**Indoor delivery robot with three drawers**

**Who needs it**
- A service firm rents robots to hospitals and offices and repairs them on site. Staff there lose hours carrying medicines, samples and post.

**Goals**
- Three drawers, each for 10 kg and at least 25 litres.
- A drawer opens and closes by itself for the right person. With the power off, staff can still reach the goods.
- 9 hours on a charge, and at least 0.7 m/s in corridors.

**Where it goes**
- At most 550 mm wide, 600 deep and 1,350 high, and 80 kg empty.
- Crosses 12 mm door sills, also after stopping against one.
- Climbs 1:12 ramps fully loaded, and stays put there if power fails.
- Stops before a stair edge.
- Wiped daily with disinfectant.

**Safety**
- Stays upright on a level floor with 150 N pressed down on an open, loaded drawer.
- A hand caught by a closing drawer feels 140 N at most (ISO/TS 15066).
- A locked drawer withstands a 500 N pull.
- An emergency stop within reach from every side.
- One person can push a dead robot out of the way.

**Charging and service**
- Uses the buyer's docks, made for 25.6 V packs: 4 A through two flat contacts, centred 155 and 169 mm above the floor.
- Battery exchanged on site in 20 minutes with hand tools.

**Making it**
- 200 a year, at a works cost under 5,000 euros.
- The maker is a sheet-metal workshop with two fitters for this product. No single tool may cost more than 5,000 euros.

# The design

**What the loads come to**

I estimate 60 kg empty. For the running gear I allow 99 kg full, which leaves 9 kg in hand. On a 1:12 ramp that weight pulls back with 971 × 0.083 = 81 N, or 7 N m at 170 mm wheels. Speeding up at 0.5 m/s² adds 4 N m. For tipping, the light robot is the worse case, so there I use 60 kg.

**Keeping grip without making a tall cabinet rock**

Two driven wheels amid four casters steer on the spot. On a rigid frame, though, a sill under the casters lifts the drive wheels. Sprung drive wheels cure that but set a fixed grip. Springs that give 410 N leave only 179 N of the empty robot's 589 N on the casters, and the cabinet sways.

So on each side the drive wheel and rear caster share one rocker, pivoted 95 mm behind the axle. Driving forward, the caster touches the floor 235 behind the axle, so 140/235 = 60% of the pivot's load reaches the drive wheel, empty or full. Full, the drive wheels bear about 410 N. The ramp with acceleration asks 131 N and the casters' rolling drag some 17, a friction of 0.36.

A 12 mm sill turns the rocker at most about 3 degrees down and 5 up against the frame; it has 4 and 6. A hydraulic damper calms it, and a rubber buffer ends the droop.

With a rear caster at its 50 kg rating, the pivot takes 490 × 235/95 = 1,210 N. The 3 mm steel caster arm, bent up 20 at its edges, then sees 490 N × 143 mm / 608 mm³ = 115 MPa at its last screws. Carriers are milled 6061 and turn on 12 mm stainless pins in polymer bushes.

**Wheels that also hold the ramp**

Bought 6.5 inch hub servos leave the middle free for the battery. Two give 12 N m rated, and 36 at peak. Rolling drag, some 3% of the weight, brings the ramp to 9 N m, and speeding up on it to 14. At 90 rpm they run 0.80 m/s. Each has an 8 N m spring-applied brake, so a power failure sets 16 N m against 7.

**Seeing all round from low down**

A lidar on the head would pass over stools and trolleys, and one in a front slot would see only forward. I lift the cabinet on four 20 mm posts and let the lidar look through the 22 mm gap, scanning at 232 mm. All the posts stand behind it, so the view ahead is clear.

Sensors at both ends look down for stairs. Stopping takes 0.8 × 0.1 + 0.8²/(2 × 1.5) = 0.29 m. The sensors reach some 0.44 m beyond the leading caster's contact.

**One drawer out at a time**

With one loaded drawer out 350 mm and the casters trailing, 70 kg resists over 185 mm. Taken as rigid, it tips at (127 − 52)/0.435 = about 170 N. With two out it is under 100 N, which fails the brief. Software alone would not stop someone with keys.

So each bin carries an acetal blade that works two stacked steel bars on the left frame. Their pins block the drawers above, and an open drawer holds down the bars of those below.

Travel is also kept to 350, on 450 mm slides. The rear 120 mm of the bin stays under the cabinet, which is the price of stability.

**Closing on a hand**

A spring ejector is cheaper, but it cannot close the drawer. A screw with a 2 mm lead would hardly drive back by hand, and would press far too hard. I use a stepper with an integral screw of 20 mm lead: 2π × 0.22 × 0.6/0.020 = 41 N, and 50 N at most once run in.

Closing at 60 mm/s with 16 kg moving, a hand of 75 N/mm feels 50 + √(50² + 0.06² × 75,000 × 16) = 133 N. At 120 mm/s it would be 191 N, so only opening runs at that speed. With the front facing up a 1:12 ramp, the drawer's weight adds 12 N to the push, which makes 152 N.

The motor has about 33 N at speed. Shutting on the dust strip takes about 17 N, and a ramp adds 12. That margin is thin.

**Locks without moving wires**

A solenoid bolt on the frame catches a cam on the drawer's key cylinder. A quarter turn of the key swings the cam clear, and the key then serves as a handle. Motor, bolt and switches all stay on the frame, so no cable crosses a drawer joint.

**Sheet metal, and two tools for the covers**

The cost aim and the tool limit rule out injection moulds for covers half a metre across. The base cover is formed from ABS as one tub and cut into front and rear halves, so one tool makes both. The head needs a second. Their walls lean 1 and 1.5 degrees to leave the tools.

Most of the rest is laser-cut and bent. The chassis is welded 2 and 3 mm mild steel, with its pivots reamed after welding. The cabinet is 5052 aluminium to save mass. Bins are 0.8 mm stainless for the disinfectant, with hemmed rims.

**Power and cables**

A 25.6 V, 25 Ah LiFePO4 pack lies low between the wheels. Nine hours allow 640/9 = 71 W on average. Two brass strips at the rear meet the dock.

The trunk of cables crosses the lidar gap through one 26 mm sleeve and climbs a duct behind the drawers. The hub cables rise from the hollow axles with slack for the rockers.

One stop button stands on the rear of the head and a second, wired in series, on its front. Either has the driver brake the wheels, then cuts their supply. A blue button at the front of the base releases the brakes on its own fuse, so it works with the main switch off. Hit in alarm on a ramp, a red button would let the robot roll. So this one is not only blue, but lies 7.5 mm deep in a collar, where a fingertip reaches it and a slapping hand does not.

**Building and repairing it**

The fitters complete the base with its posts, then bolt on the cabinet floor and side frames. Three identical cassettes of shelf, drive, slides and bin are built on the bench and slide in from the front. Fronts, latches, interlock and side skins follow, then the rear wall, head and rear cover. The battery and base shells come last.

To change the battery, eight screws free the rear shell, two the cliff-sensor bracket and two the tray. Four nuts then free the pack from its straps. The rear casters must point straight.

**Check against the brief**

- Size: met, 494 × 567 × 1,191 mm over screw heads, buttons and charging strips. The foot and contact strips asked for below must share the 33 mm of depth that is left, and at the front the 25 mm under the stop button.
- Mass: 60 kg estimated, to be weighed. The 69 kg allowed for also passes.
- Drawers: about 30 litres, met. The slides are rated 35 kg; the shelf with a loaded drawer out is to be tested.
- Self-opening for the right person, whom a card reader or code scanner in the head identifies, and access by key: met in layout; closing on a ramp to be tested.
- Speed: met, 0.80 m/s.
- Nine hours: missed if it rolls without a break. Computers, screen and light band take 31 W, the released brakes up to 33 and rolling drag 29 × 0.8 = 23, against 71. How long it stands braked in a shift is to be asked of the buyer, and the pack sized to that; then to be tested.
- Sills: rolling at 0.4 m/s, the robot carries 7.9 J against 3.9 J to lift the front casters 12 mm; to be tested. From rest against one it would fail: that takes about 350 N, and the tyres grip with some 250. So the drive program backs off 0.3 m and runs up, and 0.4 m/s takes only 0.4²/(2 × 0.5) = 0.16 m. With the drive wheels or rear casters at the sill there is less room to back, so it is to be tested there too. Within 1 m of anything in its path it is held to 0.3 m/s and carries only 4.5 J, so that is to be tested as well. With less than 0.8 m clear beyond the sill it would have to creep before the rear casters are over, so it waits.
- Ramp and holding: torque suffices; grip to be tested.
- Stair edge: to be tested.
- Tipping: about 170 N calculated with the load in the middle of the bin. The rockers let the frame nod some 2 degrees first, which lowers that, so it is to be tested. With all 10 kg heaped at its front the limit falls below 150 N, so that case is missed. An adult's whole weight on a drawer still tips it. For both, a front foot must come out before any drawer can open, by key too; with the power off it must come out by hand, and go back so that a dead robot can be pushed. Its reach, drive, mass and link to the drawers across the lidar gap are to be worked out. Backing into each stop swings the front casters forward and raises the limit to about 285 N.
- Caught hand: 133 N calculated on the level, to be tested. The 152 N on a ramp misses the limit, so there the drawer must close at 40 mm/s, which gives 138 N.
- Locked drawer: the cam sees about 106 MPa at its washer's edge; the whole path is to be tested.
- Emergency stop: met. Over an open drawer the rear button is about 850 mm away, longer than most arms. The one on the head's front is 620 − 295 = 325 mm away; the plate under the console is notched to make room for it.
- Pushing a dead robot: met while the pack delivers, with some 29 N on the level and 110 up a ramp. Once it has cut out, the brakes release only with a charger connected, so that case is missed. A small reserve battery must feed the release; its size is to be worked out.
- Disinfectant: stainless and coated sheet suit it; ABS and the acrylic light band may craze, to be tested.
- Dock: contact heights met, 155 and 169 mm, and the charging circuit is laid out for 4 A. The upper strip is plus; whether the docks agree is an open question to the buyer.
- Battery exchange: twelve screws and four nuts, to be timed.
- Tools and cost: not costed, which must be done before release. At 1,600 hours a year each, two fitters have 16 hours per robot; the build is to be timed. Shared forming tools, bent sheet and bought drives serve the aim.
- There is no bumper, and the lidar does not see table tops above its plane. So both ends need contact strips that stop it, the rear one clear of the dock, and the head a sensor for table tops. The strips' yield, their leads across the removable shells and the sensor's field are to be worked out. From full speed it still runs on 0.29 m after a touch, more than a strip can yield, so the drive program slows it to 0.3 m/s within 1 m of anyone or anything in its path. It then runs on 0.3 × 0.1 + 0.3²/(2 × 1.5) = 0.06 m, still more than a strip can yield in the depth that is left. So within 0.2 m it creeps at 0.1 m/s and runs on 0.1 × 0.1 + 0.1²/(2 × 1.5) = 0.013 m, which the strips must allow for. Whoever steps in late meets it faster, so the force of a knock is to be measured at full speed too.

The model that follows does not yet have the front foot, the reserve battery, the contact strips or the sensor for table tops. All of them must be in it before I release the robot.

design.py (build123d, millimetres) builds the pieces and their assembly, and ends with product, the parts list, where each made piece names the folder of its shop programs. Its other words: bodies: what moves as one, the first standing still; joins: how the copies of a body hold; joints: a tree, each at 0 in the pose drawn; after: joints that move first; holds_by: the pair that keeps a setting, or hand, or load; stops: copies that meet at the end of a range; loops: pins that close a linkage; couples: gears, screws, belts and cables; followers: pushed along until they touch; rolls: how it runs on the floor; cables: drawn only; order: each copy with the way it comes from, and how far; show: about six seconds of the product at work; along: threaded on before the wire is fixed; carries: the load of its use; yearly: how many are made in a year; spec: the ratings, loads, sizes and flows of such a product; drives: what moves each axis; tools: tool points with their payload; unit: two parts of one bought reducer or screw. Part 1 of 4:

FILE: design.py
"""Indoor delivery robot: braked differential drive on damped rocker bogies, lidar gap, three powered interlocked drawers, touchscreen head."""
import math
from functools import cache

from build123d import *


UP, DOWN, RIGHT, LEFT, BACK, FRONT = (0, 0, 1), (0, 0, -1), (1, 0, 0), (-1, 0, 0), (0, 1, 0), (0, -1, 0)
FOOT = (Align.CENTER, Align.CENTER, Align.MIN)
PITCH = {3: 0.5, 4: 0.7, 5: 0.8, 6: 1, 8: 1.25, 10: 1.5}
CLEAR = {3: 3.4, 4: 4.5, 5: 5.5, 6: 6.6, 8: 9}
CLINCH = {3: (4.2, 6.3, 1.5), 4: (5.4, 7.9, 2), 6: (8.7, 11, 4)}  # shank, body, height
STANDOFF_D, STANDOFF_L, INSERT_D, INSERT_L = 4.2, 10, 5, 6


def four(x, y, z=0):
    return [(sx * x, sy * y, z) for sy in (-1, 1) for sx in (-1, 1)]


def two(x, y=0, z=0):
    return [(-x, y, z), (x, y, z)]


def moved(points, x=0, y=0, z=0):
    return [(p[0] + x, p[1] + y, p[2] + z) for p in points]


# Outside
WIDTH, CORNER = 490, 45
DEPTH = 540
SIDE_X, END_Y = WIDTH / 2, DEPTH / 2
SKIRT_Z, DECK_Z, SHELL_EDGE, SHELL_WALL = 75, 221, 7, 2.6
SHELL_DRAFT, HEAD_DRAFT = 1, 1.5  # walls lean to leave the forming tool
DECK_RIM, SHELL_SEAM = 50, 1
FLOOR_Z, FLOOR_T = 243, 8
LEVEL_Z, LEVEL_PITCH, FRONT_H = 255, 272, 269
LEVELS = [LEVEL_Z + k * LEVEL_PITCH for k in range(3)]
RIM_Z, RIM_T = 1072, 6
HEAD_Z = RIM_Z + RIM_T
EYE_D, EYE_X, EYE_Z, BUTTON_D, BUTTON_Z = 16, 13, 170, 16, 117
BUTTON_PANEL, BUTTON_PANEL_R, BUTTON_SLIT = (62, 38), 2, 3
LOCK_D, LOCK_X, LOCK_Z = 16, 203, 205
PANEL_T, PLATE_T = 1.5, 2  # outer panels, inner aluminium sheet

# Head, from the top of its rim
BROW_H, CROWN_H, SHOULDER_H, FLANK_H, SLOPE = 53, 113, 68, 80, 16
CROWN_X, FLANK_X, CROWN_R, FLANK_R, CREASE_R, HEAD_EDGE, HEAD_WALL = 140, 194, 35, 70, 20, 6, 2.8
NAPE_Y, NAPE_H, NAPE_FALL = 130, 56, 0.4  # the crown falls away to the rear
BAND_H, BAND_T, BAND_END_Y, LED_PITCH = 12, 3, -205, 33
CONSOLE = Plane((0, -END_Y, BROW_H), x_dir=RIGHT, z_dir=(0, -math.sin(math.radians(SLOPE)), math.cos(math.radians(SLOPE))))
SCREEN, SCREEN_AT, SCREEN_R = (246, 158), (0, 120, 0), 5
SCANNER, SCANNER_AT, SCANNER_R = (49, 45), (171, 60, 0), 3
LENS_D, CAMERA_AT = 17, (0, 21, 0)
READER_AT = (-171, 60, 0)
USB, USB_R, USB_X, USB_H = (7, 14), 1.5, 87, 23
SPEAKER_H, SPEAKER_X, GRILLE_D, GRILLE_R, ANTENNA_Y = 28, 130, 4, 10, 90  # on the back and in the sides of the head
STOP_D, STOP_Y = 22.5, 228  # on top of the nape, in reach from every side while the drawers are shut
FRONT_STOP = (-48, 30)  # across and up the head's front, in reach over an open drawer
STOP_SEAT = Location(Plane((0, STOP_Y, NAPE_H + NAPE_FALL * (END_Y + 20 - STOP_Y)), x_dir=LEFT, z_dir=(0, NAPE_FALL, 1)))
WINDOW_PLAY = 0.5
BLOCK = (30, 18, 12)  # bonded fixing block
UNIT_H = HEAD_WALL + BLOCK[2]
SEAL_T, SEAL_GAP, SEAL_W = 2, 1.4, 4  # foam between the units' flanges and the shell, squeezed 30%
FLANGE_H = BLOCK[2] - SEAL_GAP
CONSOLE_BLOCKS = [(p, 90) for p in two(139, 125)] + [(p, 0) for p in two(90, 24)]
SCREEN_HOLES, CAMERA_HOLES, MODULE_HOLES = four(100, 58), two(14), two(17)
RIM_X, KEYHOLE_L = 203, 12  # the head slides forward on four studs, and two screws in the duct keep it there
RIM_STUDS, RIM_SCREWS = two(RIM_X, -170) + two(RIM_X, 60), two(RIM_X, 240)
SHOULDER_D, SHOULDER_HEAD, SHOULDER_PLAY = 5.5, 11, 0.2  # M4 shoulder screws

# Chassis
PAN_T, WELL_Z, WING_Z, WELL_X, WELL_Y, WELL_END, WING_INSET = 3, 28, 97, 174, 118, 124, 8
WELL_TOP, WING_TOP = WELL_Z + PAN_T, WING_Z + PAN_T
BULKHEAD_T, BULKHEAD_X, BULKHEAD_Y = 2, 198, 162
BULKHEAD_FACE = WELL_Y - BULKHEAD_T
TOP_Z, TOP_T, TOP_INSET, TOP_X = 214, 4, 17, 205
TOP_FACE, FLANGE_Z = TOP_Z + TOP_T, TOP_Z - BULKHEAD_T
TOP_SCREWS, POSTS, POST_D = four(130, 145), four(170, 145), 20
TAB, TAB_PLAY = 20, 0.2  # tabs in slots place the pieces for welding
CHEEK_X, CHEEK_Z, CHEEK_TOP, CHEEK_TABS = 93, 92, 210, (114, 190)
GUSSET_X, GUSSET_TAB, WING_GUSSET_L, DECK_GUSSET_L = 180, 50, 118, 80
REAR_DECK_Z, REAR_DECK_TAB_X = 141, 140
REAR_DECK_TOP = REAR_DECK_Z + BULKHEAD_T
TRUNK, TRUNK_D = (-70, 232, 0), 26
SHELL_BLOCK_Y, SHELL_BLOCK_X = 175, 102
BATTERY, STRAP_Y, STRAP_W, STRAP_STUD_X, PAD_T = (164, 220, 100), 60, 25, 94, 3
TRAY_X, TRAY_Y, TONGUE_W, TONGUE_Z, TRAY_SCREWS = 103, BATTERY[1] / 2 + 2 * PLATE_T + 0.3, 80, 44, two(96, 0, 58)
BATTERY_AT, STRAP_STUDS, PORTAL_X, NOTCH_Z = (0, WELL_Y + PLATE_T - TRAY_Y, WELL_TOP + PLATE_T), four(STRAP_STUD_X, STRAP_Y), 88, 46
CABLE_WAY_W, CABLE_WAY_TOP, FRONT_WAY_Z, REAR_WAY_Z, TIE_H = 170, 200, 118, 155, 8.5
HUB_TIE_Y, HUB_TIE_Z, BATTERY_LEADS, CLIFF_LEADS = -92, 165, [(-99, 150, 0), (-99, 190, 0)], (10, 240, 0)
DRIVER_AT, DRIVER_HOLES = (0, -180, WING_TOP), four(68, 30)
NAV_AT, NAV_HOLES, IMU_AT, IMU_HOLES = (0, 0, TOP_Z), four(55, 48), (120, 0, TOP_Z), [(0, -14, 0), (0, 14, 0)]
LIDAR_AT, LIDAR_HOLES, LIDAR_EARS = (0, -192, 198), four(21.5, 21.5), four(47, 16)
SONAR_Y, SONAR_HOLES, SONAR_EARS, REAR_EYE_Z = 246, two(18), two(18, 12), 198
CLIFF_X, CLIFF_Y, CLIFF, CLIFF_HOLES, CLIFF_DIP = 52, 246, (36, 20, 36), two(13), 30
CLIFFS, REAR_CLIFFS, CLIFF_EARS = two(CLIFF_X, -CLIFF_Y, WING_Z), two(CLIFF_X, CLIFF_Y, WING_Z), two(87, 241)
GUARD_T, GUARD_H, GUARD_LEG, GUARD_PLAY, LAP_W, LAP_H = 3, 50, 60, 0.2, 46, 47  # behind the shells' seam on each side
GUARD_Z = SKIRT_Z + 3 + GUARD_H / 2
GUARD_FEET, SEAM_HOLES = [(-15, 52), (15, 52)], two(75, -12) + two(13, 62)  # up from the guard's middle and in from its face; along and up
GAUGE_AT, GAUGE_HOLES = (-145, 190, REAR_DECK_Z + STANDOFF_L), [(0, -20, 0), (0, 20, 0)]
CHARGE, CHARGE_T, CHARGE_R, CHARGE_Z, CHARGE_SCREWS = (164, 34), 13, 5, 162, two(44, 254)
CONTACT, CONTACT_Z, CONTACT_HOLES, CONTACT_PROUD = (90, 8, 12), (CHARGE_Z + 7, CHARGE_Z - 7), two(30), 3
ROCKER_AT, JACK_AT = two(66, 0, CHARGE_Z)
CONTACT_SLEEVE, CONTACT_SLEEVE_PLAY = (6, 4.3, CHARGE_T + CONTACT_PROUD - CONTACT[2]), 0.4  # outside, bore, length
RECESS, RECESS_DEPTH = (26, 24), 8  # the rocker lies 5.9 behind the strips

# Running gear
CASTER_X, CASTER_Y, CASTER_D, CASTER_W = 145, 210, 75, 52
BOGIE_X = 141
CASTERS, TRAIL, CASTER_HOLES = two(CASTER_X, -CASTER_Y) + two(BOGIE_X, CASTER_Y), 25, four(22.5, 22.5)
CASTER_PLATE_T = 3
WHEEL_D, WHEEL_W, WHEEL_X, HUB_D, BRAKE_D, BRAKE_L = 170, 45, 201, 130, 86, 10  # 6.5 inch hub servo with its brake
AXLE_Z = WHEEL_D / 2
AXLE_D, AXLE_FLATS, CAP_W, CAP_T, CAP_Y, CAP_SCREW_Y, CLAMP_GAP = 16, 14, 40, 10, 23, 16, 0.3

# Bogies: on each side the drive wheel and the rear caster share one rocker
PIVOT_Y, PIVOT_Z, PIVOT_D, PIVOT_PLAY, DROOP, BUMP = 95, 48, 12, 0.05, 4, 6  # degrees that the drive wheel drops and rises
CARRIER_W, CARRIER_TOP, CARRIER_NOSE, CARRIER_R, BOSS_R = 50, 102, -60, 8, 12
CARRIER_TAIL = PIVOT_Y + BOSS_R
BUSH_D, BUSH_L, BUSH_PRESS, BUSH_FLANGE, BUSH_LIP, END_PLAY = 14, 14, 0.08, 20, 1, 0.3
SILL_T, SILL_TOP, SILL_EAR_TOP, SILL_EAR_Y = 3, 50, 62, PIVOT_Y - 22
SILL_X = CARRIER_W / 2 + BUSH_LIP + END_PLAY + SILL_T
PIN_FLANGE, PIN_FLANGE_T, PIN_L, CENTRE_HOLE, KEEPER_Y = 30, 3, 60, 2.5, 11
ARM_T, ARM_W, ARM_H, ARM_START, ARM_END, ARM_SCREWS = 3, 70, 20, 28, CASTER_Y + 32, two(15, 38) + two(15, 92)
BUFFER_D, BUFFER_H, BUFFER_Y = 25, 30, -45
BUFFER_Z = WELL_TOP + SILL_T
RELIEF_W, RELIEF_H, RELIEF_R = 70, 10, 5  # in the rear skirt, where a caster rises as its bogie presses the buffer
CARRIER_LOW = PIVOT_Z + (BUFFER_Z + BUFFER_H - PIVOT_Z) * math.cos(math.radians(DROOP)) + (PIVOT_Y - BUFFER_Y + BUFFER_D / 2) * math.sin(math.radians(DROOP))  # meets the buffer
ARM_WAY_Z, ARM_WAY_TOP = 92, 126
DAMPER_FOOT, DAMPER_TOP, DAMPER_TAP = (0, -48, 85), (0, -100, 194), 15  # on the rocker's nose and on the cheek
DAMPER_D, DAMPER_EYE, DAMPER_SHUT, DAMPER_STROKE = 18, (20, 10, 12), 110, 25  # eye: outside, bore, width; shut: from eye to eye, on its bump rubber
SLEEVE_L = BOGIE_X - CARRIER_W / 2 - CHEEK_X - BULKHEAD_T / 2
DAMPER_X = BOGIE_X - CARRIER_W / 2 - SLEEVE_L / 2

# Cabinet
FRAME_X, FACE_Y, FLANGE_X, SKIN_SCREW_X, SKIN_SCREW_Z, PANEL_SEAM = 220, 222, 241.5, 232.5, 135, 2
NEST_PLAY = 0.4  # on each side, where shelves and roof go between the frames and the skins go over them
SHELF_X, FRAME_Y = FRAME_X - NEST_PLAY, FACE_Y - PANEL_T - NEST_PLAY
FLOOR_TOP = FLOOR_Z + FLOOR_T
CABINET_H = RIM_Z - FLOOR_TOP - 1
FOOT_SCREWS = [p for y in (-185, 0, 185) for p in two(207, y)]
SHELF_Z, SHELF_LIP, SHELF_END_Y, SHELF_SCREW_Y, SHELF_SCREW_Z, ROOF_SCREW_Z = 14, 25, 215, 170, 27, 1058
SHELF_PINS = [(0, y, SHELF_Z - PLATE_T - STANDOFF_D / 2) for y in (-120, 120)]  # a cassette slides in on these
WALL_Y = FACE_Y + PANEL_T
PANEL_PC_AT, PANEL_PC_HOLES, COUPLER_AT, COUPLER_HOLES = (45, WALL_Y, 960), four(55, 38), (TRUNK[0], WALL_Y, 1010), [(0, -9, 0), (0, 9, 0)]
COVER_SCREWS = [p for z in (345, 697, 1049) for p in two(188, 0, z)]
LEAD_X, LEAD_Z, GROMMET_D, TRUNK_TIE_Z = FRAME_X - TIE_H, 132, 14, (341, 518, 780, 900)

# One drawer, from the lower edge of its front
TRAVEL, LEAD, ROD_D, ROD_Z, NUT_Y, NUT, NUT_FLOAT = 350, 20, 8, 40, 178, (34, 20, 14), 1
BIN_T, BIN_X, BIN_Z, BIN_TOP, BIN_END_Y, BIN_RIM, HEM_L = 0.8, 185, 57, 255, 200, 12, 4
WEB_Y, EAR_X, EAR_SCREW_X, EAR_SCREW_Z = -225, 212, 202, (80, 243)
SLIDE, SLIDE_X, SLIDE_Y, SLIDE_Z, RUNNER_T = (12.7, 450, 35), 140, 5, 36, 1.5
OUTER_WEB, INNER_WEB, ACCESS_D = 1.2, 1.5, 9
OUTER_HOLES, INNER_HOLES = ([(0, -y, 0), (0, y, 0)] for y in (176, 160))
RAIL_X = SLIDE_X + SLIDE[0]
RAIL_FEET, RAIL_L = [(RAIL_X + 13, y, 0) for y in (-190, 190)], 420
MOTOR_HOLES = [(x, 0, z) for x, z, _ in four(15.5, 15.5)]  # NEMA 17 face: four M3 on 31, pilot 22
MOTOR_L, ROD_TAIL = 48, 2  # double-shaft stepper: the screw's rear end stands out of the encoder cover, for the press's anvil
MOTOR_FEET, HOME_AT, HOME_HOLES = two(33, SHELF_END_Y - 13), (33, 0, 60), [(0, 0, -9), (0, 0, 9)]
SADDLE, SADDLE_HOLES, SADDLE_PLAY = (44, 32, 22), two(15), 0.3
PILLOW, PILLOW_Y, PILLOW_HOLES, BEARING = (36, 12, 38), -199, two(11), (8, 16, 5)
LOCK_HOLES, CAM_Y, CAM_T, CAM_HUB, CAM_REACH, CAM_SQUARE = [(0, 0, -16), (0, 0, 16)], -201, 4, 15, 16, 6
LOCK_PAIR, LOCK_FLANGE, LOCK_Y = moved(LOCK_HOLES, LOCK_X, 0, LOCK_Z), (20, 42), WEB_Y - PANEL_T
BOLT_Y, BOLT_TOP, BOLT_STROKE, LATCH_HOLES = CAM_Y - 5.3, LOCK_Z - 10, 10, (135, 170)
LATCH_SET, GASKET, CHANNEL_W, CHANNEL_DEPTH, CHANNEL_T = 2, 4.5, 42, 22, 3

# Interlock on the left frame. A drawer's blade lifts the bars above it, whose pins then stand before the noses of the higher blades,
# and holds down the bars below it, so that the lower blades cannot lift them. It needs no power, and holds against the keys too.
BLADE_Z, BLADE_T, BLADE_NOSE, BLADE_RAMP, BLADE_Y, LIFT, LIFT_END = 120, 10, 9, 25, (-195, 165), 10, 12
BLADE_SCREWS = [(0, y, BLADE_Z + BLADE_NOSE) for y in (-150, 0, 140)]
BAR_Y, BAR_W, BAR_T, BAR_PLAY, BAR_GUIDES = -202, 20, 3, 0.4, (40, 210)
BAR_PIN_D, BAR_PIN_L, BAR_SPIGOT, BLADE_PLAY = 10, 35, 8, 1.5
GUIDE_D, GUIDE_L, GUIDE_FLANGE, GUIDE_LIP, GUIDE_BORE = 9, BAR_T + BAR_PLAY, 15, 2, 4.3
LIFT_PIN_Z, BLOCK_PIN_Z = BLADE_Z + BLADE_NOSE + BAR_PIN_D / 2, BLADE_Z - BLADE_PLAY - BAR_PIN_D / 2
BAR_SPAN = LEVEL_PITCH + BLOCK_PIN_Z - LIFT_PIN_Z

# Boards, about their middles
DRAWER_SUPPLY = ["LOGIC", "MOTION", "GND"]  # the pins at both ends of the drawer board's lead
BOARD_T = 1.6
POWER_BOARD, POWER_AT, POWER_HOLES = (208, 96), (19, 182, REAR_DECK_Z + STANDOFF_L), four(98, 42) + two(51, 2) + [(-19, 33, 0), (51, 33, 0)]
POWER_PLUGS = {"battery": (-81, -32), "drive": (81, -32), "drawers": (-79, 38), "head": (-61, 38), "stop": (-47, 38), "computer": (-33, 38),
               "switch": (-5, 38), "dock plus": (9, 38), "dock minus": (23, 38), "jack": (41, 38), "left brake": (66, 38), "right brake": (77, 38), "release": (87, 38),
               "run": (96, 26), "reset": (96, 6)}
DRAWER_BOARD, DRAWER_AT, DRAWER_HOLES = (150, 100), (45, FACE_Y + STANDOFF_L, 700), four(69, 44) + [(0, -44, 0), (0, 44, 0)]
DRAWER_PLUGS = {"supply": (67, -18), "bus": (67, 18), "motor 1": (12, -36), "motor 2": (44, -36), "motor 3": (-20, -36),
                "home 1": (-15, 40), "home 2": (-33, 40), "home 3": (-51, 40), "latch 1": (-67, -22), "latch 2": (-67, 0), "latch 3": (-67, 22)}


def on(point, way):
    """The place at point whose z axis runs along way."""
    return Location(Plane(point, z_dir=way))


def plan(inset=0, z=0):
    """The robot's outline in plan."""
    with BuildSketch(Plane.XY.offset(z)) as outline:
        RectangleRounded(WIDTH - 2 * inset, DEPTH - 2 * inset, CORNER - inset)
    return outline.sketch


def bent(plane, path, t, r=None):
    """The section of a sheet that lies to the left of path, with square bends of inside radius r."""
    path, r = [Vector(p) for p in path], r or t
    ways = [(b - a).normalized() for a, b in zip(path, path[1:])]
    lefts = [Vector(-w.Y, w.X) * t for w in ways]
    other = [p + n for p, n in zip(path, [lefts[0], *(a + b for a, b in zip(lefts, lefts[1:])), lefts[-1]])]
    turns_left = [a.cross(b).Z > 0 for a, b in zip(ways, ways[1:])]
    with BuildSketch(plane) as strip:
        with BuildLine():
            FilletPolyline(*path, radius=[r + t * left for left in turns_left])
            FilletPolyline(*other, radius=[r + t * (not left) for left in turns_left])
            Line(path[0], other[0])
            Line(path[-1], other[-1])
        make_face()
    return strip.sketch


def drill(d, points, way=UP, reach=1200):
    """Through holes along way, reach to either side of each point."""
    with Locations(*[on(p, way) for p in points]):
        Cylinder(d / 2, 2 * reach, mode=Mode.SUBTRACT)


def peg(d, length, points, way=UP, mode=Mode.ADD):
    """Round pegs, or blind holes, that start at each point and run along way."""
    with Locations(*[on(p, way) for p in points]):
        Cylinder(d / 2, length, align=FOOT, mode=mode)


def tap(d, depth, points, way):
    """Blind tapped holes, drilled three pitches deeper than the thread."""
    peg(d, depth, points, way, Mode.SUBTRACT)
    peg(round(d - PITCH[d], 1), depth + 3 * PITCH[d], points, way, Mode.SUBTRACT)


def block(xs, ys, zs, mode=Mode.ADD):
    with Locations((min(xs), min(ys), min(zs))):
        Box(*(abs(b - a) for a, b in (xs, ys, zs)), align=Align.MIN, mode=mode)


def windows(plane, size, r, centres, reach=600):
    """Rounded windows right through."""
    with BuildSketch(plane) as cuts:
        with Locations(*centres):
            RectangleRounded(*size, r)
    extrude(cuts.sketch, amount=reach, both=True, mode=Mode.SUBTRACT)


def sockets(ports):
    """A keyed socket under each port."""
    with Locations(*[on(*port) for port in ports.values()]):
        Box(9, 9, 5, align=(Align.CENTER, Align.CENTER, Align.MAX))
        Box(7, 6, 2, align=(Align.CENTER, Align.CENTER, Align.MAX), mode=Mode.SUBTRACT)


def turned(profile):
    with BuildSketch(Plane.XZ) as half:
        Polygon(*profile, align=None)
    return half.sketch


def on_wall(across, z, way, draft, inset=0):
    """A place on a leaning wall of a formed shell, z above its lower edge, facing out."""
    lean = math.radians(draft)
    out = Vector(way) * math.cos(lean) + Vector(UP) * math.sin(lean)
    spot = Vector(across, 0, z) if way[1] else Vector(0, across, z)
    half = END_Y if way[1] else SIDE_X
    return Location(Plane(spot + Vector(way) * (half - z * math.tan(lean)) - out * inset, x_dir=Vector(UP).cross(Vector(way)), z_dir=out))


# ---------------------------------------------------------------- skin

@cache
def head_form(inset, below=0):
    """The head as one solid: a crown between S-shaped flanks, cut by the console's slope and the nape."""
    rise, over = math.tan(math.radians(SLOPE)), NAPE_H + NAPE_FALL * (END_Y + 20 - NAPE_Y)
    with BuildPart() as form:
        with BuildSketch(Plane.XZ) as across:
            half = [(SIDE_X + 35, -80), (SIDE_X + 35, SHOULDER_H), (FLANK_X, FLANK_H), (CROWN_X, CROWN_H)]
            Polygon(*half, *[(-x, z) for x, z in reversed(half)], align=None)
            fillet([v for v in across.vertices() if abs(v.X) == FLANK_X], FLANK_R)
            fillet([v for v in across.vertices() if abs(v.X) == CROWN_X], CROWN_R)
            if inset:
                offset(amount=-inset, kind=Kind.INTERSECTION)
        extrude(amount=END_Y + 30, both=True)
        with BuildSketch(Plane.YZ):
            Polygon((-END_Y - 20, -80), (END_Y + 20, -80), (END_Y + 20, NAPE_H), (NAPE_Y, over),
                    (-END_Y + (over - BROW_H) / rise, over), (-END_Y - 20, BROW_H - 20 * rise), align=None)
            if inset:
                offset(amount=-inset, kind=Kind.INTERSECTION)
        extrude(amount=SIDE_X + 55, both=True, mode=Mode.INTERSECT)
        creases = [e for e in form.edges() if e.center().Z > SHOULDER_H - 6 and abs(e.center().X) < SIDE_X + 25 and e.bounding_box().size.X > 1 and abs(e.center().Y) < END_Y + 10]
        fillet(creases, CREASE_R - inset)
        extrude(plan(inset - below * math.tan(math.radians(HEAD_DRAFT)), -below), amount=over + 20, taper=HEAD_DRAFT, mode=Mode.INTERSECT)
        walls = [f for f in form.faces() if abs(f.normal_at().Z) < 0.1]
        fillet([e for f in walls for e in f.edges() if e.bounding_box().min.Z > 20], HEAD_EDGE - inset)
    return form.part


def head_wall(across, z, way, inset=0):
    return on_wall(across, z, way, HEAD_DRAFT, inset)


STOP_SEATS = [STOP_SEAT, head_wall(*FRONT_STOP, FRONT)]
GRILLES = [head_wall(x, SPEAKER_H, BACK) * p for x in (-SPEAKER_X, SPEAKER_X) for p in [Pos(), *PolarLocations(GRILLE_R, 6)]]


@cache
def make_head_shell():
    with BuildPart() as shell:
        add(head_form(0))
        add(head_form(HEAD_WALL, 2), mode=Mode.SUBTRACT)
        with BuildSketch(CONSOLE):
            for size, at, r in ((SCREEN, SCREEN_AT, SCREEN_R), (SCANNER, SCANNER_AT, SCANNER_R)):
                with Locations(at):
                    RectangleRounded(size[0] + 2 * WINDOW_PLAY, size[1] + 2 * WINDOW_PLAY, r + WINDOW_PLAY)
            with Locations(CAMERA_AT):
                Circle(LENS_D / 2 + WINDOW_PLAY)
        extrude(amount=5, both=True, mode=Mode.SUBTRACT)
        windows(Plane.XZ.offset(END_Y), USB, USB_R, [(USB_X, USB_H)], 6)
        block((-WIDTH, WIDTH), (-DEPTH, BAND_END_Y + WINDOW_PLAY), (-1, BAND_H + 0.2), Mode.SUBTRACT)  # notch for the light band
        with Locations(*STOP_SEATS):
            Cylinder(STOP_D / 2, 12, mode=Mode.SUBTRACT)  # for the 22 mm stop buttons
        with Locations(*GRILLES):
            Cylinder(GRILLE_D / 2, 12, mode=Mode.SUBTRACT)  # speaker grilles
    return shell.part


@cache
def make_head_rim():
    with BuildPart() as rim:
        extrude(plan(), amount=RIM_T)
        windows(Plane.XY, (380, 468), 15, [(0, 19)])  # opens the duct into the head
        drill(INSERT_D, RIM_STUDS + RIM_SCREWS)
    return rim.part


@cache
def make_diffuser():
    with BuildPart() as band:
        extrude(bent(Plane.XY, [(-SIDE_X, BAND_END_Y), (-SIDE_X, -END_Y), (SIDE_X, -END_Y), (SIDE_X, BAND_END_Y)], BAND_T, CORNER - BAND_T), amount=BAND_H, dir=UP)
    return band.part


@cache
def shell_form(inset, below=0):
    """The base's whole tub, from its lower edge."""
    with BuildPart() as form:
        extrude(plan(inset - below * math.tan(math.radians(SHELL_DRAFT)), -below), amount=DECK_Z - SKIRT_Z - inset + below, taper=SHELL_DRAFT)
        fillet(form.edges().group_by(Axis.Z)[-1], SHELL_EDGE - inset)
    return form.part


def shell_wall(across, z, way, inset=0):
    return on_wall(across, z - SKIRT_Z, way, SHELL_DRAFT, inset)


DECK_OPENING, DECK_R, TRUNK_NOTCH = (WIDTH - 2 * DECK_RIM, DEPTH - 2 * DECK_RIM + 4), 15, TRUNK_D + 4
FLANKS, SEAM_HOLE_D = [shell_wall(0, GUARD_Z, way) for way in (LEFT, RIGHT)], 5


def seam_spots(way):
    """Where the shell that lies toward way is screwed to the two wheel guards."""
    return [spot for flank in FLANKS for p in SEAM_HOLES if (spot := flank * Pos(p)).position.Y * way[1] > 0]


def shell_half(way, eye_z):
    with BuildPart() as half:
        add(shell_form(0))
        add(shell_form(SHELL_WALL, 2), mode=Mode.SUBTRACT)
        split(bisect_by=Plane(Vector(way) * SHELL_SEAM / 2, z_dir=way))
        windows(Plane.XY, DECK_OPENING, DECK_R, [(0, 0)])
        drill(EYE_D + 2 * WINDOW_PLAY, two(EYE_X, way[1] * END_Y, eye_z - SKIRT_Z), way, 10)
        with Locations(*seam_spots(way)):
            Cylinder(SEAM_HOLE_D / 2, 12, mode=Mode.SUBTRACT)  # for the screws into the wheel guards
    return half.part


@cache
def make_front_shell():
    with BuildPart() as shell:
        add(shell_half(FRONT, EYE_Z))
        windows(Plane.XZ.offset(END_Y), BUTTON_PANEL, BUTTON_PANEL_R, [(0, BUTTON_Z - SKIRT_Z)], 10)
    return shell.part


BUTTON_FLANGE = 2
COLLAR_D, COLLAR_BORE, COLLAR_H = 28, 22, 10  # lets a fingertip reach the brake release, but no slapping hand


@cache
def make_button_plate():
    wide, high = BUTTON_PANEL[0] - 2 * WINDOW_PLAY, BUTTON_PANEL[1] - WINDOW_PLAY - BUTTON_SLIT
    with BuildPart() as plate:
        with BuildSketch(Plane.XY.offset(-SHELL_WALL)):
            with Locations((0, BUTTON_PANEL[1] / 2 - BUTTON_SLIT)):
                RectangleRounded(wide, high, BUTTON_PANEL_R, align=(Align.CENTER, Align.MAX))
        extrude(amount=SHELL_WALL)
        with BuildSketch(Plane.XY.offset(-SHELL_WALL)):
            with Locations((0, BUTTON_PANEL[1] / 2 - BUTTON_SLIT)):
                RectangleRounded(wide + 14, high + 7, BUTTON_PANEL_R, align=(Align.CENTER, Align.MAX))  # bonded behind the shell
        extrude(amount=-BUTTON_FLANGE)
        peg(COLLAR_D, COLLAR_H, [(0, 0, 0)])
        peg(COLLAR_BORE, COLLAR_H, [(0, 0, 0)], UP, Mode.SUBTRACT)
        drill(BUTTON_D + 0.5, [(0, 0, 0)])
    return plate.part


@cache
def make_rear_shell():
    with BuildPart() as shell:
        add(shell_half(BACK, REAR_EYE_Z))
        with BuildSketch(Plane.XY.offset(DECK_Z - SKIRT_Z)):
            with Locations((TRUNK[0], TRUNK[1] / 2)):
                SlotCenterToCenter(TRUNK[1], TRUNK_NOTCH, rotation=90)
        extrude(amount=5, both=True, mode=Mode.SUBTRACT)
        windows(Plane.XZ.offset(-END_Y), [v + 2 * WINDOW_PLAY for v in CHARGE], CHARGE_R + WINDOW_PLAY, [(0, CHARGE_Z - SKIRT_Z)], 10)
        windows(Plane.XZ.offset(-END_Y), (RELIEF_W, 2 * RELIEF_H), RELIEF_R, two(BOGIE_X), 10)
    return shell.part


@cache
def make_fixing_block():
    with BuildPart() as piece:
        Box(*BLOCK, align=FOOT)
        drill(INSERT_D, [(0, 0, 0)])
    return piece.part


def wrap(way):
    """The section of a panel that wraps both corners of one end."""
    seam = (FACE_Y + PANEL_SEAM) * way
    return bent(Plane.XY, [(way * SIDE_X, seam), (way * SIDE_X, way * END_Y), (-way * SIDE_X, way * END_Y), (-way * SIDE_X, seam)], PANEL_T, CORNER - PANEL_T)


@cache
def make_front_skin():
    with BuildPart() as skin:
        extrude(wrap(-1), amount=FRONT_H, dir=UP)
        drill(LOCK_D + 1, [(LOCK_X, -END_Y, LOCK_Z)], BACK, 10)
    return skin.part


@cache
def make_side_skin():
    with BuildPart() as skin:
        lip = FRAME_X + 2.5
        extrude(bent(Plane.XY, [(lip, -FACE_Y), (SIDE_X, -FACE_Y), (SIDE_X, FACE_Y), (lip, FACE_Y)], PANEL_T), amount=CABINET_H - 1, dir=UP)
        drill(CLEAR[4], [(SKIN_SCREW_X, 0, z + SKIN_SCREW_Z - FLOOR_TOP - 1) for z in LEVELS], BACK)
    return skin.part


@cache
def make_rear_cover():
    with BuildPart() as cover:
        extrude(wrap(1), amount=CABINET_H - 1, dir=UP)
        drill(CLEAR[4], moved(COVER_SCREWS, z=-FLOOR_TOP - 1), BACK)
        windows(Plane.XZ, (60, 4), 1.9, [(x, z + 8 * k) for x in (-70, 0, 70) for z in (40, 745) for k in range(4)])  # vents of the duct
    return cover.part


# ---------------------------------------------------------------- chassis

def shell_seats(z, end):
    """Where the fixing blocks of one shell stand on z, against its leaning walls."""
    inset = SHELL_WALL + (z + BLOCK[2] - SKIRT_Z) * math.tan(math.radians(SHELL_DRAFT)) + BLOCK[1] / 2
    return two(SIDE_X - inset, end * SHELL_BLOCK_Y, z) + two(SHELL_BLOCK_X, end * (END_Y - inset), z)


FRONT_SEATS, REAR_SEATS = shell_seats(WING_TOP, -1), shell_seats(REAR_DECK_TOP, 1)
CLIFF_SCREWS = [p for c in CLIFFS for p in moved(CLIFF_HOLES, *c)]
CAP_SCREWS, BUFFERS = [(0, -CAP_SCREW_Y, 0), (0, CAP_SCREW_Y, 0)], two(BOGIE_X, BUFFER_Y)
GUARDS = [Pos(0, 0, SKIRT_Z) * flank * Pos(0, 0, -SHELL_WALL - GUARD_PLAY) for flank in FLANKS]
GUARD_Y, LEG_HOLES = BULKHEAD_FACE - GUARD_PLAY, [(0, up, -deep) for up, deep in GUARD_FEET]
GUARD_SCREWS = [tuple((guard * Pos(p)).position) for guard in GUARDS for p in LEG_HOLES]


@cache
def make_chassis_pan():
    web, wing, root = WELL_Y + PAN_T, END_Y - WING_INSET, WELL_Y + 16
    with BuildPart() as pan:
        extrude(bent(Plane.YZ, [(-wing, WING_Z), (-web, WING_Z), (-web, WELL_Z), (WELL_END, WELL_Z)], PAN_T), amount=SIDE_X, both=True)
        extrude(plan(WING_INSET), amount=DECK_Z, mode=Mode.INTERSECT)
        windows(Plane.XY, (200, 2 * root), 5, two(WELL_X + 100))  # wheel openings
        windows(Plane.XY, (160, 190), 12, [(0, 10)])  # closed by the battery's tray
        windows(Plane.XY, (116, 70), 10, [DRIVER_AT[:2]])  # cools the driver's base
        windows(Plane.XZ, (TONGUE_W + 1, PLATE_T + 1), 1, [(0, TONGUE_Z + PLATE_T / 2)])  # takes the tray's tongue
        drill(8, four(BOGIE_X, CAP_SCREW_Y))  # for the key of the axle screws
        drill(CLEAR[6], BUFFERS + [p for c in CASTERS[:2] for p in moved(CASTER_HOLES, *c)])
        drill(CLEAR[4], FRONT_SEATS + moved(DRIVER_HOLES, *DRIVER_AT))
        drill(CLEAR[3], CLIFF_SCREWS)
        drill(14, CLIFFS)
    return pan.part


def bulkhead(low, way_z, gussets):
    """What both bulkheads share: a wall with its flange outward, cable way, and slots for cheeks and gussets."""
    with BuildPart() as wall:
        extrude(bent(Plane.YZ, [(BULKHEAD_Y, TOP_Z), (BULKHEAD_FACE, TOP_Z), (BULKHEAD_FACE, low)], BULKHEAD_T), amount=BULKHEAD_X, both=True)
        high, middle = CABLE_WAY_TOP - way_z, (CABLE_WAY_TOP + way_z) / 2
        windows(Plane.XZ, (CABLE_WAY_W, high), 10, [(0, middle)])
        windows(Plane.XZ, (60, high), 10, two((CHEEK_X + GUSSET_X) / 2, middle))
        windows(Plane.XZ, (BULKHEAD_T + TAB_PLAY, TAB + 2 * TAB_PLAY), TAB_PLAY, gussets + [p for z in CHEEK_TABS for p in two(CHEEK_X, z)])
        drill(CLINCH[6][0], [p for p in TOP_SCREWS if p[1] > 0])
        drill(15, [p for p in POSTS if p[1] > 0])  # the post screws' heads drop in here
        drill(CLEAR[5], GUARD_SCREWS, BACK)  # oversize, to set the wheel guards to the shells
    return wall.part


@cache
def make_front_bulkhead():
    with BuildPart() as wall:
        add(bulkhead(SILL_TOP, FRONT_WAY_Z, [p for x in (CHEEK_X, GUSSET_X) for p in two(x, WING_TOP + GUSSET_TAB)]))
        windows(Plane.XZ, (2 * CHEEK_X + 20, 2 * (CHEEK_Z - 10 - SILL_TOP)), 10, [(0, SILL_TOP)])  # it stands on the sills
    return wall.part


@cache
def make_rear_bulkhead():
    with BuildPart() as wall:
        add(bulkhead(WELL_TOP, REAR_WAY_Z, two(GUSSET_X, REAR_DECK_TOP + GUSSET_TAB)))
        windows(Plane.XZ, (2 * PORTAL_X, 2 * REAR_DECK_Z), 3, [(0, 0)])  # the battery slides out here
        windows(Plane.XZ, (2 * TRAY_X + 4, 2 * NOTCH_Z), 3, [(0, 0)])
        windows(Plane.XZ, (ARM_W + 8, ARM_WAY_TOP - ARM_WAY_Z), 3, two(BOGIE_X, (ARM_WAY_TOP + ARM_WAY_Z) / 2))
        windows(Plane.XZ, (TAB + 2 * TAB_PLAY, BULKHEAD_T + TAB_PLAY), TAB_PLAY, two(REAR_DECK_TAB_X, REAR_DECK_Z + BULKHEAD_T / 2))
        drill(CLINCH[4][0], TRAY_SCREWS, BACK)
        drill(9, moved(POWER_HOLES[:2], *POWER_AT))  # for the key of the power board's screws
    return wall.part


@cache
def make_cheek():  # ties the bulkheads, and carries on the line of a wing gusset
    with BuildPart() as cheek:
        with BuildSketch(Plane.YZ):
            with Locations((0, (CHEEK_Z + CHEEK_TOP) / 2)):
                Rectangle(2 * BULKHEAD_FACE, CHEEK_TOP - CHEEK_Z)
            with Locations(*[(0, z) for z in CHEEK_TABS]):
                Rectangle(2 * WELL_Y, TAB)
        extrude(amount=BULKHEAD_T / 2, both=True)
        windows(Plane.YZ, (70, 70), 15, [(-45, 159)])
        windows(Plane.YZ, (88, 70), 15, [(54, 159)])
        windows(Plane.YZ, (28, 50), 12, [DAMPER_FOOT[1:]])  # the damper's foot rises into this notch
        drill(CLINCH[6][0], [DAMPER_TOP], RIGHT)
    return cheek.part


@cache
def make_wheel_guard():
    with BuildPart() as guard:
        extrude(bent(Plane.XZ, [(GUARD_Y, -GUARD_LEG), (GUARD_Y, 0), (-GUARD_Y, 0), (-GUARD_Y, -GUARD_LEG)], GUARD_T, 4), amount=GUARD_H / 2, both=True)
        with BuildSketch():
            with Locations((0, (GUARD_H + LAP_H) / 2 - 5)):
                RectangleRounded(LAP_W, LAP_H + 10, 5)
        extrude(amount=-GUARD_T)
        drill(CLINCH[4][0], SEAM_HOLES)
        drill(CLINCH[4][0], LEG_HOLES, RIGHT)
    return guard.part


def gusset(length, high):
    """A rib between a bulkhead, its flange and the plate that stands out from it."""
    with BuildPart() as rib:
        with BuildSketch(Plane.YZ):
            Polygon((0, 0), (length, 0), (length, 10), (BULKHEAD_Y - WELL_Y, high), (4, high), (0, high - 4), align=None)
            with Locations((0, GUSSET_TAB)):
                Rectangle(2 * BULKHEAD_T, TAB)
            with Locations((0.36 * length, 0.42 * high)):
                Circle(high / 4, mode=Mode.SUBTRACT)
        extrude(amount=BULKHEAD_T / 2, both=True)
    return rib.part


@cache
def make_wing_gusset():  # one on each side of a front caster: 490 N on it gives them about 30 MPa
    return gusset(WING_GUSSET_L, FLANGE_Z - WING_TOP)


@cache
def make_deck_gusset():
    return gusset(DECK_GUSSET_L, FLANGE_Z - REAR_DECK_TOP)


@cache
def make_rear_deck():  # carries the power board, the charging port and the rear shell over the caster arms
    side, end = SIDE_X - WING_INSET + 1, END_Y - WING_INSET + 1
    with BuildPart() as deck:
        with BuildSketch(Plane.XY.offset(REAR_DECK_Z)) as outline:
            half = [(BULKHEAD_X, WELL_Y), (side, SHELL_BLOCK_Y - 18), (side, SHELL_BLOCK_Y + 18), (SHELL_BLOCK_X + 18, end)]
            Polygon(*half, *[(-x, y) for x, y in reversed(half)], align=None)
            fillet([v for v in outline.vertices() if v.Y > WELL_Y + 1], 8)
            with Locations(*two(REAR_DECK_TAB_X, WELL_Y)):
                Rectangle(TAB, 2 * BULKHEAD_T)
        extrude(amount=BULKHEAD_T)
        windows(Plane.XY, (44, 80), 10, [(148, 172)])
        drill(CLEAR[4], REAR_SEATS + CHARGE_SCREWS)
        drill(CLINCH[4][0], CLIFF_EARS)
        drill(STANDOFF_D, moved(POWER_HOLES, *POWER_AT) + moved(GAUGE_HOLES, *GAUGE_AT))
        drill(GROMMET_D, BATTERY_LEADS + [CLIFF_LEADS])
    return deck.part


REAR_CLIFF_SCREWS = [p for c in REAR_CLIFFS for p in moved(CLIFF_HOLES, *c)]


@cache
def make_cliff_bracket():  # hangs the rear cliff sensors from the rear deck, between the casters
    wall, toe, top = CLIFF_X + CLIFF[0] / 2 + 6, CLIFF_EARS[1][0] + 9, REAR_DECK_Z - PLATE_T
    with BuildPart() as bracket:
        extrude(bent(Plane.XZ.offset(-CLIFF_Y), [(-toe, top), (-wall, top), (-wall, WING_Z), (wall, WING_Z), (wall, top), (toe, top)], PLATE_T), amount=13, both=True)
        drill(CLEAR[4], CLIFF_EARS)
        drill(CLEAR[3], REAR_CLIFF_SCREWS)
        drill(14, REAR_CLIFFS)
    return bracket.part


SONARS = [Rot(0, 0, turn) * Pos(0, -SONAR_Y, z) for turn, z in ((0, EYE_Z), (180, REAR_EYE_Z))]


@cache
def make_top_plate():
    with BuildPart() as plate:
        with BuildSketch():
            RectangleRounded(2 * TOP_X, DEPTH - 2 * TOP_INSET, CORNER - TOP_INSET)
        extrude(amount=TOP_T)
        windows(Plane.XY, (58, 58), 4, [LIDAR_AT[:2]])
        drill(TRUNK_D + 0.5, [TRUNK])
        drill(CLEAR[8], POSTS)
        drill(CLEAR[6], TOP_SCREWS)
        drill(CLEAR[4], NAV_HOLES)
        drill(CLEAR[3], moved(IMU_HOLES, *IMU_AT))
        drill(4, moved(LIDAR_EARS, *LIDAR_AT) + [tuple((s * Pos(p)).position) for s in SONARS for p in SONAR_EARS])
    return plate.part


@cache
def make_cabinet_post():
    length, lead = FLOOR_Z - TOP_FACE, 0.5
    with BuildPart() as post:
        revolve(turned([(4, 0), (POST_D / 2 - lead, 0), (POST_D / 2, lead), (POST_D / 2, length - lead), (POST_D / 2 - lead, length), (4, length)]))
    return post.part


@cache
def make_trunk_sleeve():
    length, r = FLOOR_TOP - TOP_Z, TRUNK_D / 2
    with BuildPart() as sleeve:
        revolve(turned([(r - 2, -length), (r - 0.5, -length), (r, 0.5 - length), (r, 0), (r + 2, 0), (r + 2, 2), (r - 2, 2)]))
    return sleeve.part


@cache
def make_battery_tray():  # its tongue goes through the pan's web, and its back is screwed to the rear bulkhead
    tongue, tip, screws = TONGUE_Z - BATTERY_AT[2], -WELL_Y - PAN_T - 4 - BATTERY_AT[1], moved(TRAY_SCREWS, z=-BATTERY_AT[2])
    with BuildPart() as tray:
        extrude(bent(Plane.YZ, [(8 - TRAY_Y, -PLATE_T), (TRAY_Y, -PLATE_T), (TRAY_Y, screws[0][2] + 9)], PLATE_T), amount=TRAY_X, both=True)
        extrude(bent(Plane.YZ, [(tip, tongue), (-TRAY_Y, tongue), (-TRAY_Y, -PLATE_T), (12 - TRAY_Y, -PLATE_T)], PLATE_T), amount=TONGUE_W / 2, both=True)
        chamfer(tray.edges().filter_by(Axis.Z).group_by(Axis.Y)[0], 3)
        drill(4, STRAP_STUDS)
        drill(CLEAR[4], screws, BACK)
    return tray.part


@cache
def make_battery_strap():
    x, top, toe = BATTERY[0] / 2 + 0.5, BATTERY[2] + PAD_T - 1, STRAP_STUD_X + 8
    with BuildPart() as strap:
        extrude(bent(Plane.XZ, [(-toe, 0), (-x, 0), (-x, top), (x, top), (x, 0), (toe, 0)], PLATE_T), amount=STRAP_W / 2, both=True)
        drill(CLEAR[4], two(STRAP_STUD_X))
    return strap.part


@cache
def make_lidar_bracket():
    top = TOP_Z - LIDAR_AT[2] - PLATE_T
    with BuildPart() as bracket:
        extrude(bent(Plane.XZ, [(-56, top), (-35, top), (-35, -PLATE_T), (35, -PLATE_T), (35, top), (56, top)], PLATE_T), amount=26.5, both=True)
        drill(CLEAR[3], LIDAR_HOLES)
        drill(CLEAR[4], LIDAR_EARS)
        drill(14, [(0, 0, 0)])
    return bracket.part


def sonar_bracket(eye_z):
    top = TOP_Z - eye_z
    with BuildPart() as bracket:
        extrude(bent(Plane.YZ, [(20, top), (0, top), (0, -12)], PLATE_T), amount=26, both=True)
        drill(CLEAR[4], SONAR_EARS)
        drill(CLEAR[3], SONAR_HOLES, BACK)
        drill(14, [(0, 0, 0)], BACK)
    return bracket.part


@cache
def make_sonar_bracket():
    return sonar_bracket(EYE_Z)


@cache
def make_rear_sonar_bracket():
    return sonar_bracket(REAR_EYE_Z)


CHARGE_FACE = END_Y - 1
CHARGE_BACK, RECESS_FACE = CHARGE_FACE - CHARGE_T, CHARGE_FACE - RECESS_DEPTH
CONTACT_SCREWS = [p for z in CONTACT_Z for p in moved(CONTACT_HOLES, 0, CHARGE_BACK, z)]


@cache
def make_charging_insert():
    face = Plane.XZ.offset(-CHARGE_FACE)
    with BuildPart() as insert:
        with BuildSketch(face):
            with Locations((0, CHARGE_Z)):
                RectangleRounded(*CHARGE, CHARGE_R)
        extrude(amount=CHARGE_T)
        for x, y, _ in CHARGE_SCREWS:
            block((x - 8, x + 8), (y - 8, y + 8), (REAR_DECK_TOP, REAR_DECK_TOP + 12))
        for plane, depth in ((face, RECESS_DEPTH), (face.offset(RECESS_DEPTH + 2), CHARGE_T)):  # leaves a sunk 2 mm panel for switch and socket
            with BuildSketch(plane):
                with Locations(*[(x, z) for x, _, z in (ROCKER_AT, JACK_AT)]):
                    RectangleRounded(*RECESS, 3)
            extrude(amount=depth, mode=Mode.SUBTRACT)
        with BuildSketch(face):
            with Locations(*[(0, z) for z in CONTACT_Z]):
                RectangleRounded(CONTACT[0] + 0.6, CONTACT[1] + 0.6, 2)
        extrude(amount=CONTACT[2] - CONTACT_PROUD, mode=Mode.SUBTRACT)
        drill(CONTACT_SLEEVE[0] + CONTACT_SLEEVE_PLAY, [p for z in CONTACT_Z for p in moved(CONTACT_HOLES, z=z)], BACK)
        block((ROCKER_AT[0] - 9.6, ROCKER_AT[0] + 9.6), (CHARGE_BACK, END_Y), (ROCKER_AT[2] - 6.45, ROCKER_AT[2] + 6.45), Mode.SUBTRACT)
        drill(8.3, [JACK_AT], BACK)
        peg(INSERT_D, 9, moved(CHARGE_SCREWS, z=REAR_DECK_TOP), UP, Mode.SUBTRACT)
    return insert.part


@cache
def make_charging_contact():
    with BuildPart() as bar:
        with BuildSketch():
            RectangleRounded(*CONTACT[:2], 2)
        extrude(amount=CONTACT[2])
        tap(4, 7, CONTACT_HOLES, UP)
    return bar.part

# ---------------------------------------------------------------- bogies

CAP_FACE, PIVOT, CAP_TAP, ARM_TAP = AXLE_Z + CLAMP_GAP - AXLE_FLATS / 2, (0, PIVOT_Y, PIVOT_Z), 13, 15


def carrier_outline():
    """The rocker from the side: nose over the buffer, hump over the axle, lug for the pivot, seat for the arm."""
    front = PIVOT_Y - BOSS_R
    with BuildSketch() as outline:
        with BuildLine():
            FilletPolyline((CARRIER_TAIL, PIVOT_Z), (CARRIER_TAIL, WING_Z), (ARM_START - 4, WING_Z), (12, CARRIER_TOP), (-16, CARRIER_TOP),
                           (CARRIER_NOSE, CARRIER_LOW + 20), (CARRIER_NOSE, CARRIER_LOW), (front, CARRIER_LOW), (front, PIVOT_Z),
                           radius=[1, CARRIER_R, CARRIER_R, CARRIER_R, 3, 1, CARRIER_R])
            ThreePointArc((front, PIVOT_Z), (PIVOT_Y, PIVOT_Z - BOSS_R), (CARRIER_TAIL, PIVOT_Z))
        make_face()
    return outline.sketch


@cache
def make_wheel_carrier():
    with BuildPart() as carrier:
        extrude(Plane.YZ * carrier_outline(), amount=CARRIER_W / 2, both=True)
        block((-30, 30), (-CAP_Y - 0.2, CAP_Y + 0.2), (CARRIER_LOW - 1, CAP_FACE), Mode.SUBTRACT)
        block((-30, 30), (-AXLE_D / 2 - 0.05, AXLE_D / 2 + 0.05), (CARRIER_LOW, AXLE_Z + AXLE_FLATS / 2), Mode.SUBTRACT)  # takes the axle's flats
        drill(BUSH_D, [PIVOT], RIGHT)
        chamfer([e for e in carrier.edges().filter_by(GeomType.CIRCLE) if abs(e.radius - BUSH_D / 2) < 0.01], 0.5)
        tap(6, CAP_TAP, moved(CAP_SCREWS, z=CAP_FACE), UP)
        tap(6, ARM_TAP, moved(ARM_SCREWS, z=WING_Z), DOWN)
        for way in (LEFT, RIGHT):  # from both sides, so that one carrier serves left and right
            tap(6, DAMPER_TAP, moved([DAMPER_FOOT], -way[0] * CARRIER_W / 2), way)
    return carrier.part


@cache
def make_axle_cap():
    with BuildPart() as cap:
        with BuildSketch():
            RectangleRounded(CAP_W, 2 * CAP_Y, 3)
        extrude(amount=CAP_T)
        drill(CLEAR[6], CAP_SCREWS)
    return cap.part


ARM_HOLES = ARM_SCREWS + moved(CASTER_HOLES, y=CASTER_Y)


@cache
def make_caster_arm():  # 490 N on the caster gives it 115 MPa
    x, top = ARM_W / 2, WING_Z + ARM_H
    with BuildPart() as arm:
        extrude(bent(Plane.XZ.offset(-ARM_START), [(-x, top), (-x, WING_Z), (x, WING_Z), (x, top)], ARM_T), amount=ARM_END - ARM_START, dir=BACK)
        drill(CLEAR[6], ARM_HOLES)
    return arm.part


KEEPER = (0, PIVOT_Y - KEEPER_Y, PIVOT_Z)


def sill_blank():
    """A channel on the pan's floor, with ears for the pivot."""
    with BuildPart() as sill:
        extrude(bent(Plane.XZ.offset(WELL_Y), [(-SILL_X, SILL_EAR_TOP), (-SILL_X, WELL_TOP), (SILL_X, WELL_TOP), (SILL_X, SILL_EAR_TOP)], SILL_T), amount=WELL_Y + BULKHEAD_FACE, dir=BACK)
        with BuildSketch(Plane.YZ):
            Polygon((-WELL_Y, SILL_TOP), (SILL_EAR_Y + SILL_TOP - SILL_EAR_TOP, SILL_TOP), (SILL_EAR_Y, SILL_EAR_TOP), (-WELL_Y, SILL_EAR_TOP), align=None)
            with Locations((-WELL_Y, WELL_TOP)):
                Rectangle(2 * (PAN_T + 1), 4 * SILL_T + 2)  # clears the pan's bend
        extrude(amount=SILL_X, both=True, mode=Mode.SUBTRACT)
        drill(8, CAP_SCREWS)
        drill(CLEAR[6], [(0, BUFFER_Y, 0)])
    return sill.part


@cache
def make_bogie_sill():
    with BuildPart() as sill:
        add(sill_blank())
        drill(PIVOT_D, [PIVOT], RIGHT)  # reamed in line after welding
        drill(4, [KEEPER], RIGHT)
    return sill.part


@cache
def make_pivot_pin():  # a screw through its flange keeps it in and from turning
    r = (PIVOT_D - PIVOT_PLAY) / 2
    with BuildPart() as pin:
        revolve(turned([(0, CENTRE_HOLE - PIN_L), (CENTRE_HOLE * math.tan(math.radians(30)), -PIN_L), (r - 1, -PIN_L), (r, 1 - PIN_L), (r, 0),
                        (PIN_FLANGE / 2, 0), (PIN_FLANGE / 2, PIN_FLANGE_T), (0, PIN_FLANGE_T)]))
        drill(CLEAR[4], [(KEEPER_Y, 0, 0)])
    return pin.part


@cache
def make_pivot_bush():  # as sold for an H7 bore; its own bore as it is when pressed in
    r, bore = (BUSH_D + BUSH_PRESS) / 2, PIVOT_D / 2 + 0.03
    with BuildPart() as bush:
        revolve(turned([(bore, -BUSH_L), (r - 0.3, -BUSH_L), (r, 0.8 - BUSH_L), (r, 0), (BUSH_FLANGE / 2, 0), (BUSH_FLANGE / 2, BUSH_LIP), (bore, BUSH_LIP)]))
    return bush.part


@cache
def make_buffer():
    with BuildPart() as buffer:
        Cylinder(BUFFER_D / 2, BUFFER_H, align=FOOT)
        peg(6, 8, [(0, 0, 0)], UP, Mode.SUBTRACT)
    return buffer.part


BUMPER_TOP, GLAND_L = 18, 6


def damper_eye():
    with BuildPart() as eye:
        Cylinder(DAMPER_EYE[0] / 2, DAMPER_EYE[2], rotation=(0, 90, 0))
        drill(DAMPER_EYE[1] + 0.1, [(0, 0, 0)], RIGHT)
    return eye.part


@cache
def make_damper_body():
    end = BUMPER_TOP - DAMPER_SHUT
    with BuildPart() as body:
        add(damper_eye())
        peg(DAMPER_D, -end - 8, [(0, 0, end)])
        peg(DAMPER_D - 3.9, -end - 20, [(0, 0, end + GLAND_L)], UP, Mode.SUBTRACT)
        peg(6.1, GLAND_L, [(0, 0, end)], UP, Mode.SUBTRACT)
    return body.part


@cache
def make_damper_rod():
    piston = BUMPER_TOP + GLAND_L + DAMPER_STROKE
    with BuildPart() as rod:
        add(damper_eye())
        peg(DAMPER_D - 2, BUMPER_TOP - 8, [(0, 0, 8)])  # bump rubber
        peg(6, piston - 8, [(0, 0, 8)])
        peg(DAMPER_D - 4, 8, [(0, 0, piston)])
    return rod.part


@cache
def make_damper_sleeve():  # the screw clamps the sleeve, and the eye turns on it
    end, waist, r = SLEEVE_L / 2, DAMPER_EYE[2] / 2 + 0.1, DAMPER_EYE[1] / 2
    with BuildPart() as sleeve:
        revolve(turned([(3.1, -end), (r + 2, -end), (r + 2, -waist), (r, -waist), (r, waist), (r + 2, waist), (r + 2, end), (3.1, end)]))
    return sleeve.part


def tube(d, bore, length):
    with BuildPart() as piece:
        Cylinder(d / 2, length, align=FOOT)
        Cylinder(bore / 2, length, align=FOOT, mode=Mode.SUBTRACT)
    return piece.part


# ---------------------------------------------------------------- cabinet frame

@cache
def make_cabinet_floor():
    with BuildPart() as floor:
        extrude(plan(), amount=FLOOR_T)
        windows(Plane.XY, (380, 250), 20, [(0, 0)])
        windows(Plane.XY, (290, 294), 20, [(0, 0)])
        windows(Plane.XY, (380, 44), 10, [(0, 187)])
        windows(Plane.XY, (380, 56), 10, [(0, -193)])
        windows(Plane.XY, (2 * FRAME_X + 2, 12), 3, [(0, -FACE_Y + 2)])  # takes the lowest shelf's lip
        drill(CLEAR[8], POSTS)
        drill(TRUNK_D + 0.5, [TRUNK])
        drill(5, FOOT_SCREWS)
    return floor.part


@cache
def make_side_frame():
    y, high = FRAME_Y, [z - FLOOR_TOP for z in LEVELS]
    with BuildPart() as frame:
        extrude(bent(Plane.XY.offset(6), [(FLANGE_X, y), (FRAME_X, y), (FRAME_X, -y), (FLANGE_X, -y)], PLATE_T), amount=CABINET_H - 6, dir=UP)
        extrude(bent(Plane.XZ, [(FRAME_X - 24, 0), (FRAME_X + PLATE_T, 0), (FRAME_X + PLATE_T, 20)], PLATE_T), amount=200, both=True)
        windows(Plane.YZ, (175, 200), 20, [(side * 100, z + 145) for z in high for side in (-1, 1)])
        drill(CLEAR[5], [p for p in FOOT_SCREWS if p[0] > 0])
        drill(CLINCH[4][0], [(SKIN_SCREW_X, 0, z + SKIN_SCREW_Z) for z in high], BACK)
        drill(CLEAR[4], [(0, side * SHELF_SCREW_Y, z) for side in (-1, 1) for z in [*(h + SHELF_SCREW_Z for h in high), ROOF_SCREW_Z - FLOOR_TOP]], RIGHT)
        windows(Plane.YZ, (CLEAR[4] + 2 * LATCH_SET, CLEAR[4]), 2.2, [(BOLT_Y, h + z) for h in high for z in LATCH_HOLES])  # each latch is set to its cam
        drill(STANDOFF_D, [p for h in high for p in moved(SHELF_PINS, z=h)], RIGHT)
        for h, low, top in zip(high, (LIFT_PIN_Z, BLOCK_PIN_Z, BLOCK_PIN_Z), (LIFT_PIN_Z, LIFT_PIN_Z, BLOCK_PIN_Z)):  # guides of the interlock's pins, used on the left
            with BuildSketch(Plane.YZ.offset(FRAME_X)):
                with Locations((-BAR_Y, h + (low + top + LIFT_END) / 2)):
                    SlotOverall(top + LIFT_END - low + BAR_PIN_D, BAR_PIN_D + BAR_PLAY, rotation=90)
            extrude(amount=PLATE_T, mode=Mode.SUBTRACT)
        drill(CLINCH[4][0], [(0, -BAR_Y, h + LIFT_PIN_Z + z) for h in high[:2] for z in BAR_GUIDES], RIGHT)
    return frame.part


@cache
def make_roof():
    with BuildPart() as roof:
        extrude(bent(Plane.XZ, [(SHELF_X, -24), (SHELF_X, 0), (-SHELF_X, 0), (-SHELF_X, -24)], PLATE_T), amount=SHELF_END_Y - 4, both=True)
        extrude(bent(Plane.YZ, [(0, 0), (-FACE_Y, 0), (-FACE_Y, -12)], PLATE_T), amount=FRAME_X - 6, both=True)
        extrude(bent(Plane.YZ, [(SHELF_END_Y + 4, -12), (SHELF_END_Y + 4, 0), (0, 0)], PLATE_T), amount=RIM_X - 20, both=True)
        with BuildSketch():
            with Locations(*moved(RIM_SCREWS, y=-20)):
                RectangleRounded(22, 60, 6)  # ears that reach into the duct
        extrude(amount=-PLATE_T)
        drill(CLINCH[4][0], [(0, side * SHELF_SCREW_Y, ROOF_SCREW_Z - RIM_Z) for side in (-1, 1)], RIGHT)
        drill(CLEAR[4], RIM_SCREWS)
        with BuildSketch():  # keyholes
            with Locations(*moved(RIM_STUDS, y=KEYHOLE_L / 2)):
                SlotCenterToCenter(KEYHOLE_L, SHOULDER_D + 0.5, rotation=90)
            with Locations(*moved(RIM_STUDS, y=KEYHOLE_L)):
                Circle(SHOULDER_HEAD / 2 + 1)
        extrude(amount=-PLATE_T, mode=Mode.SUBTRACT)
    return roof.part
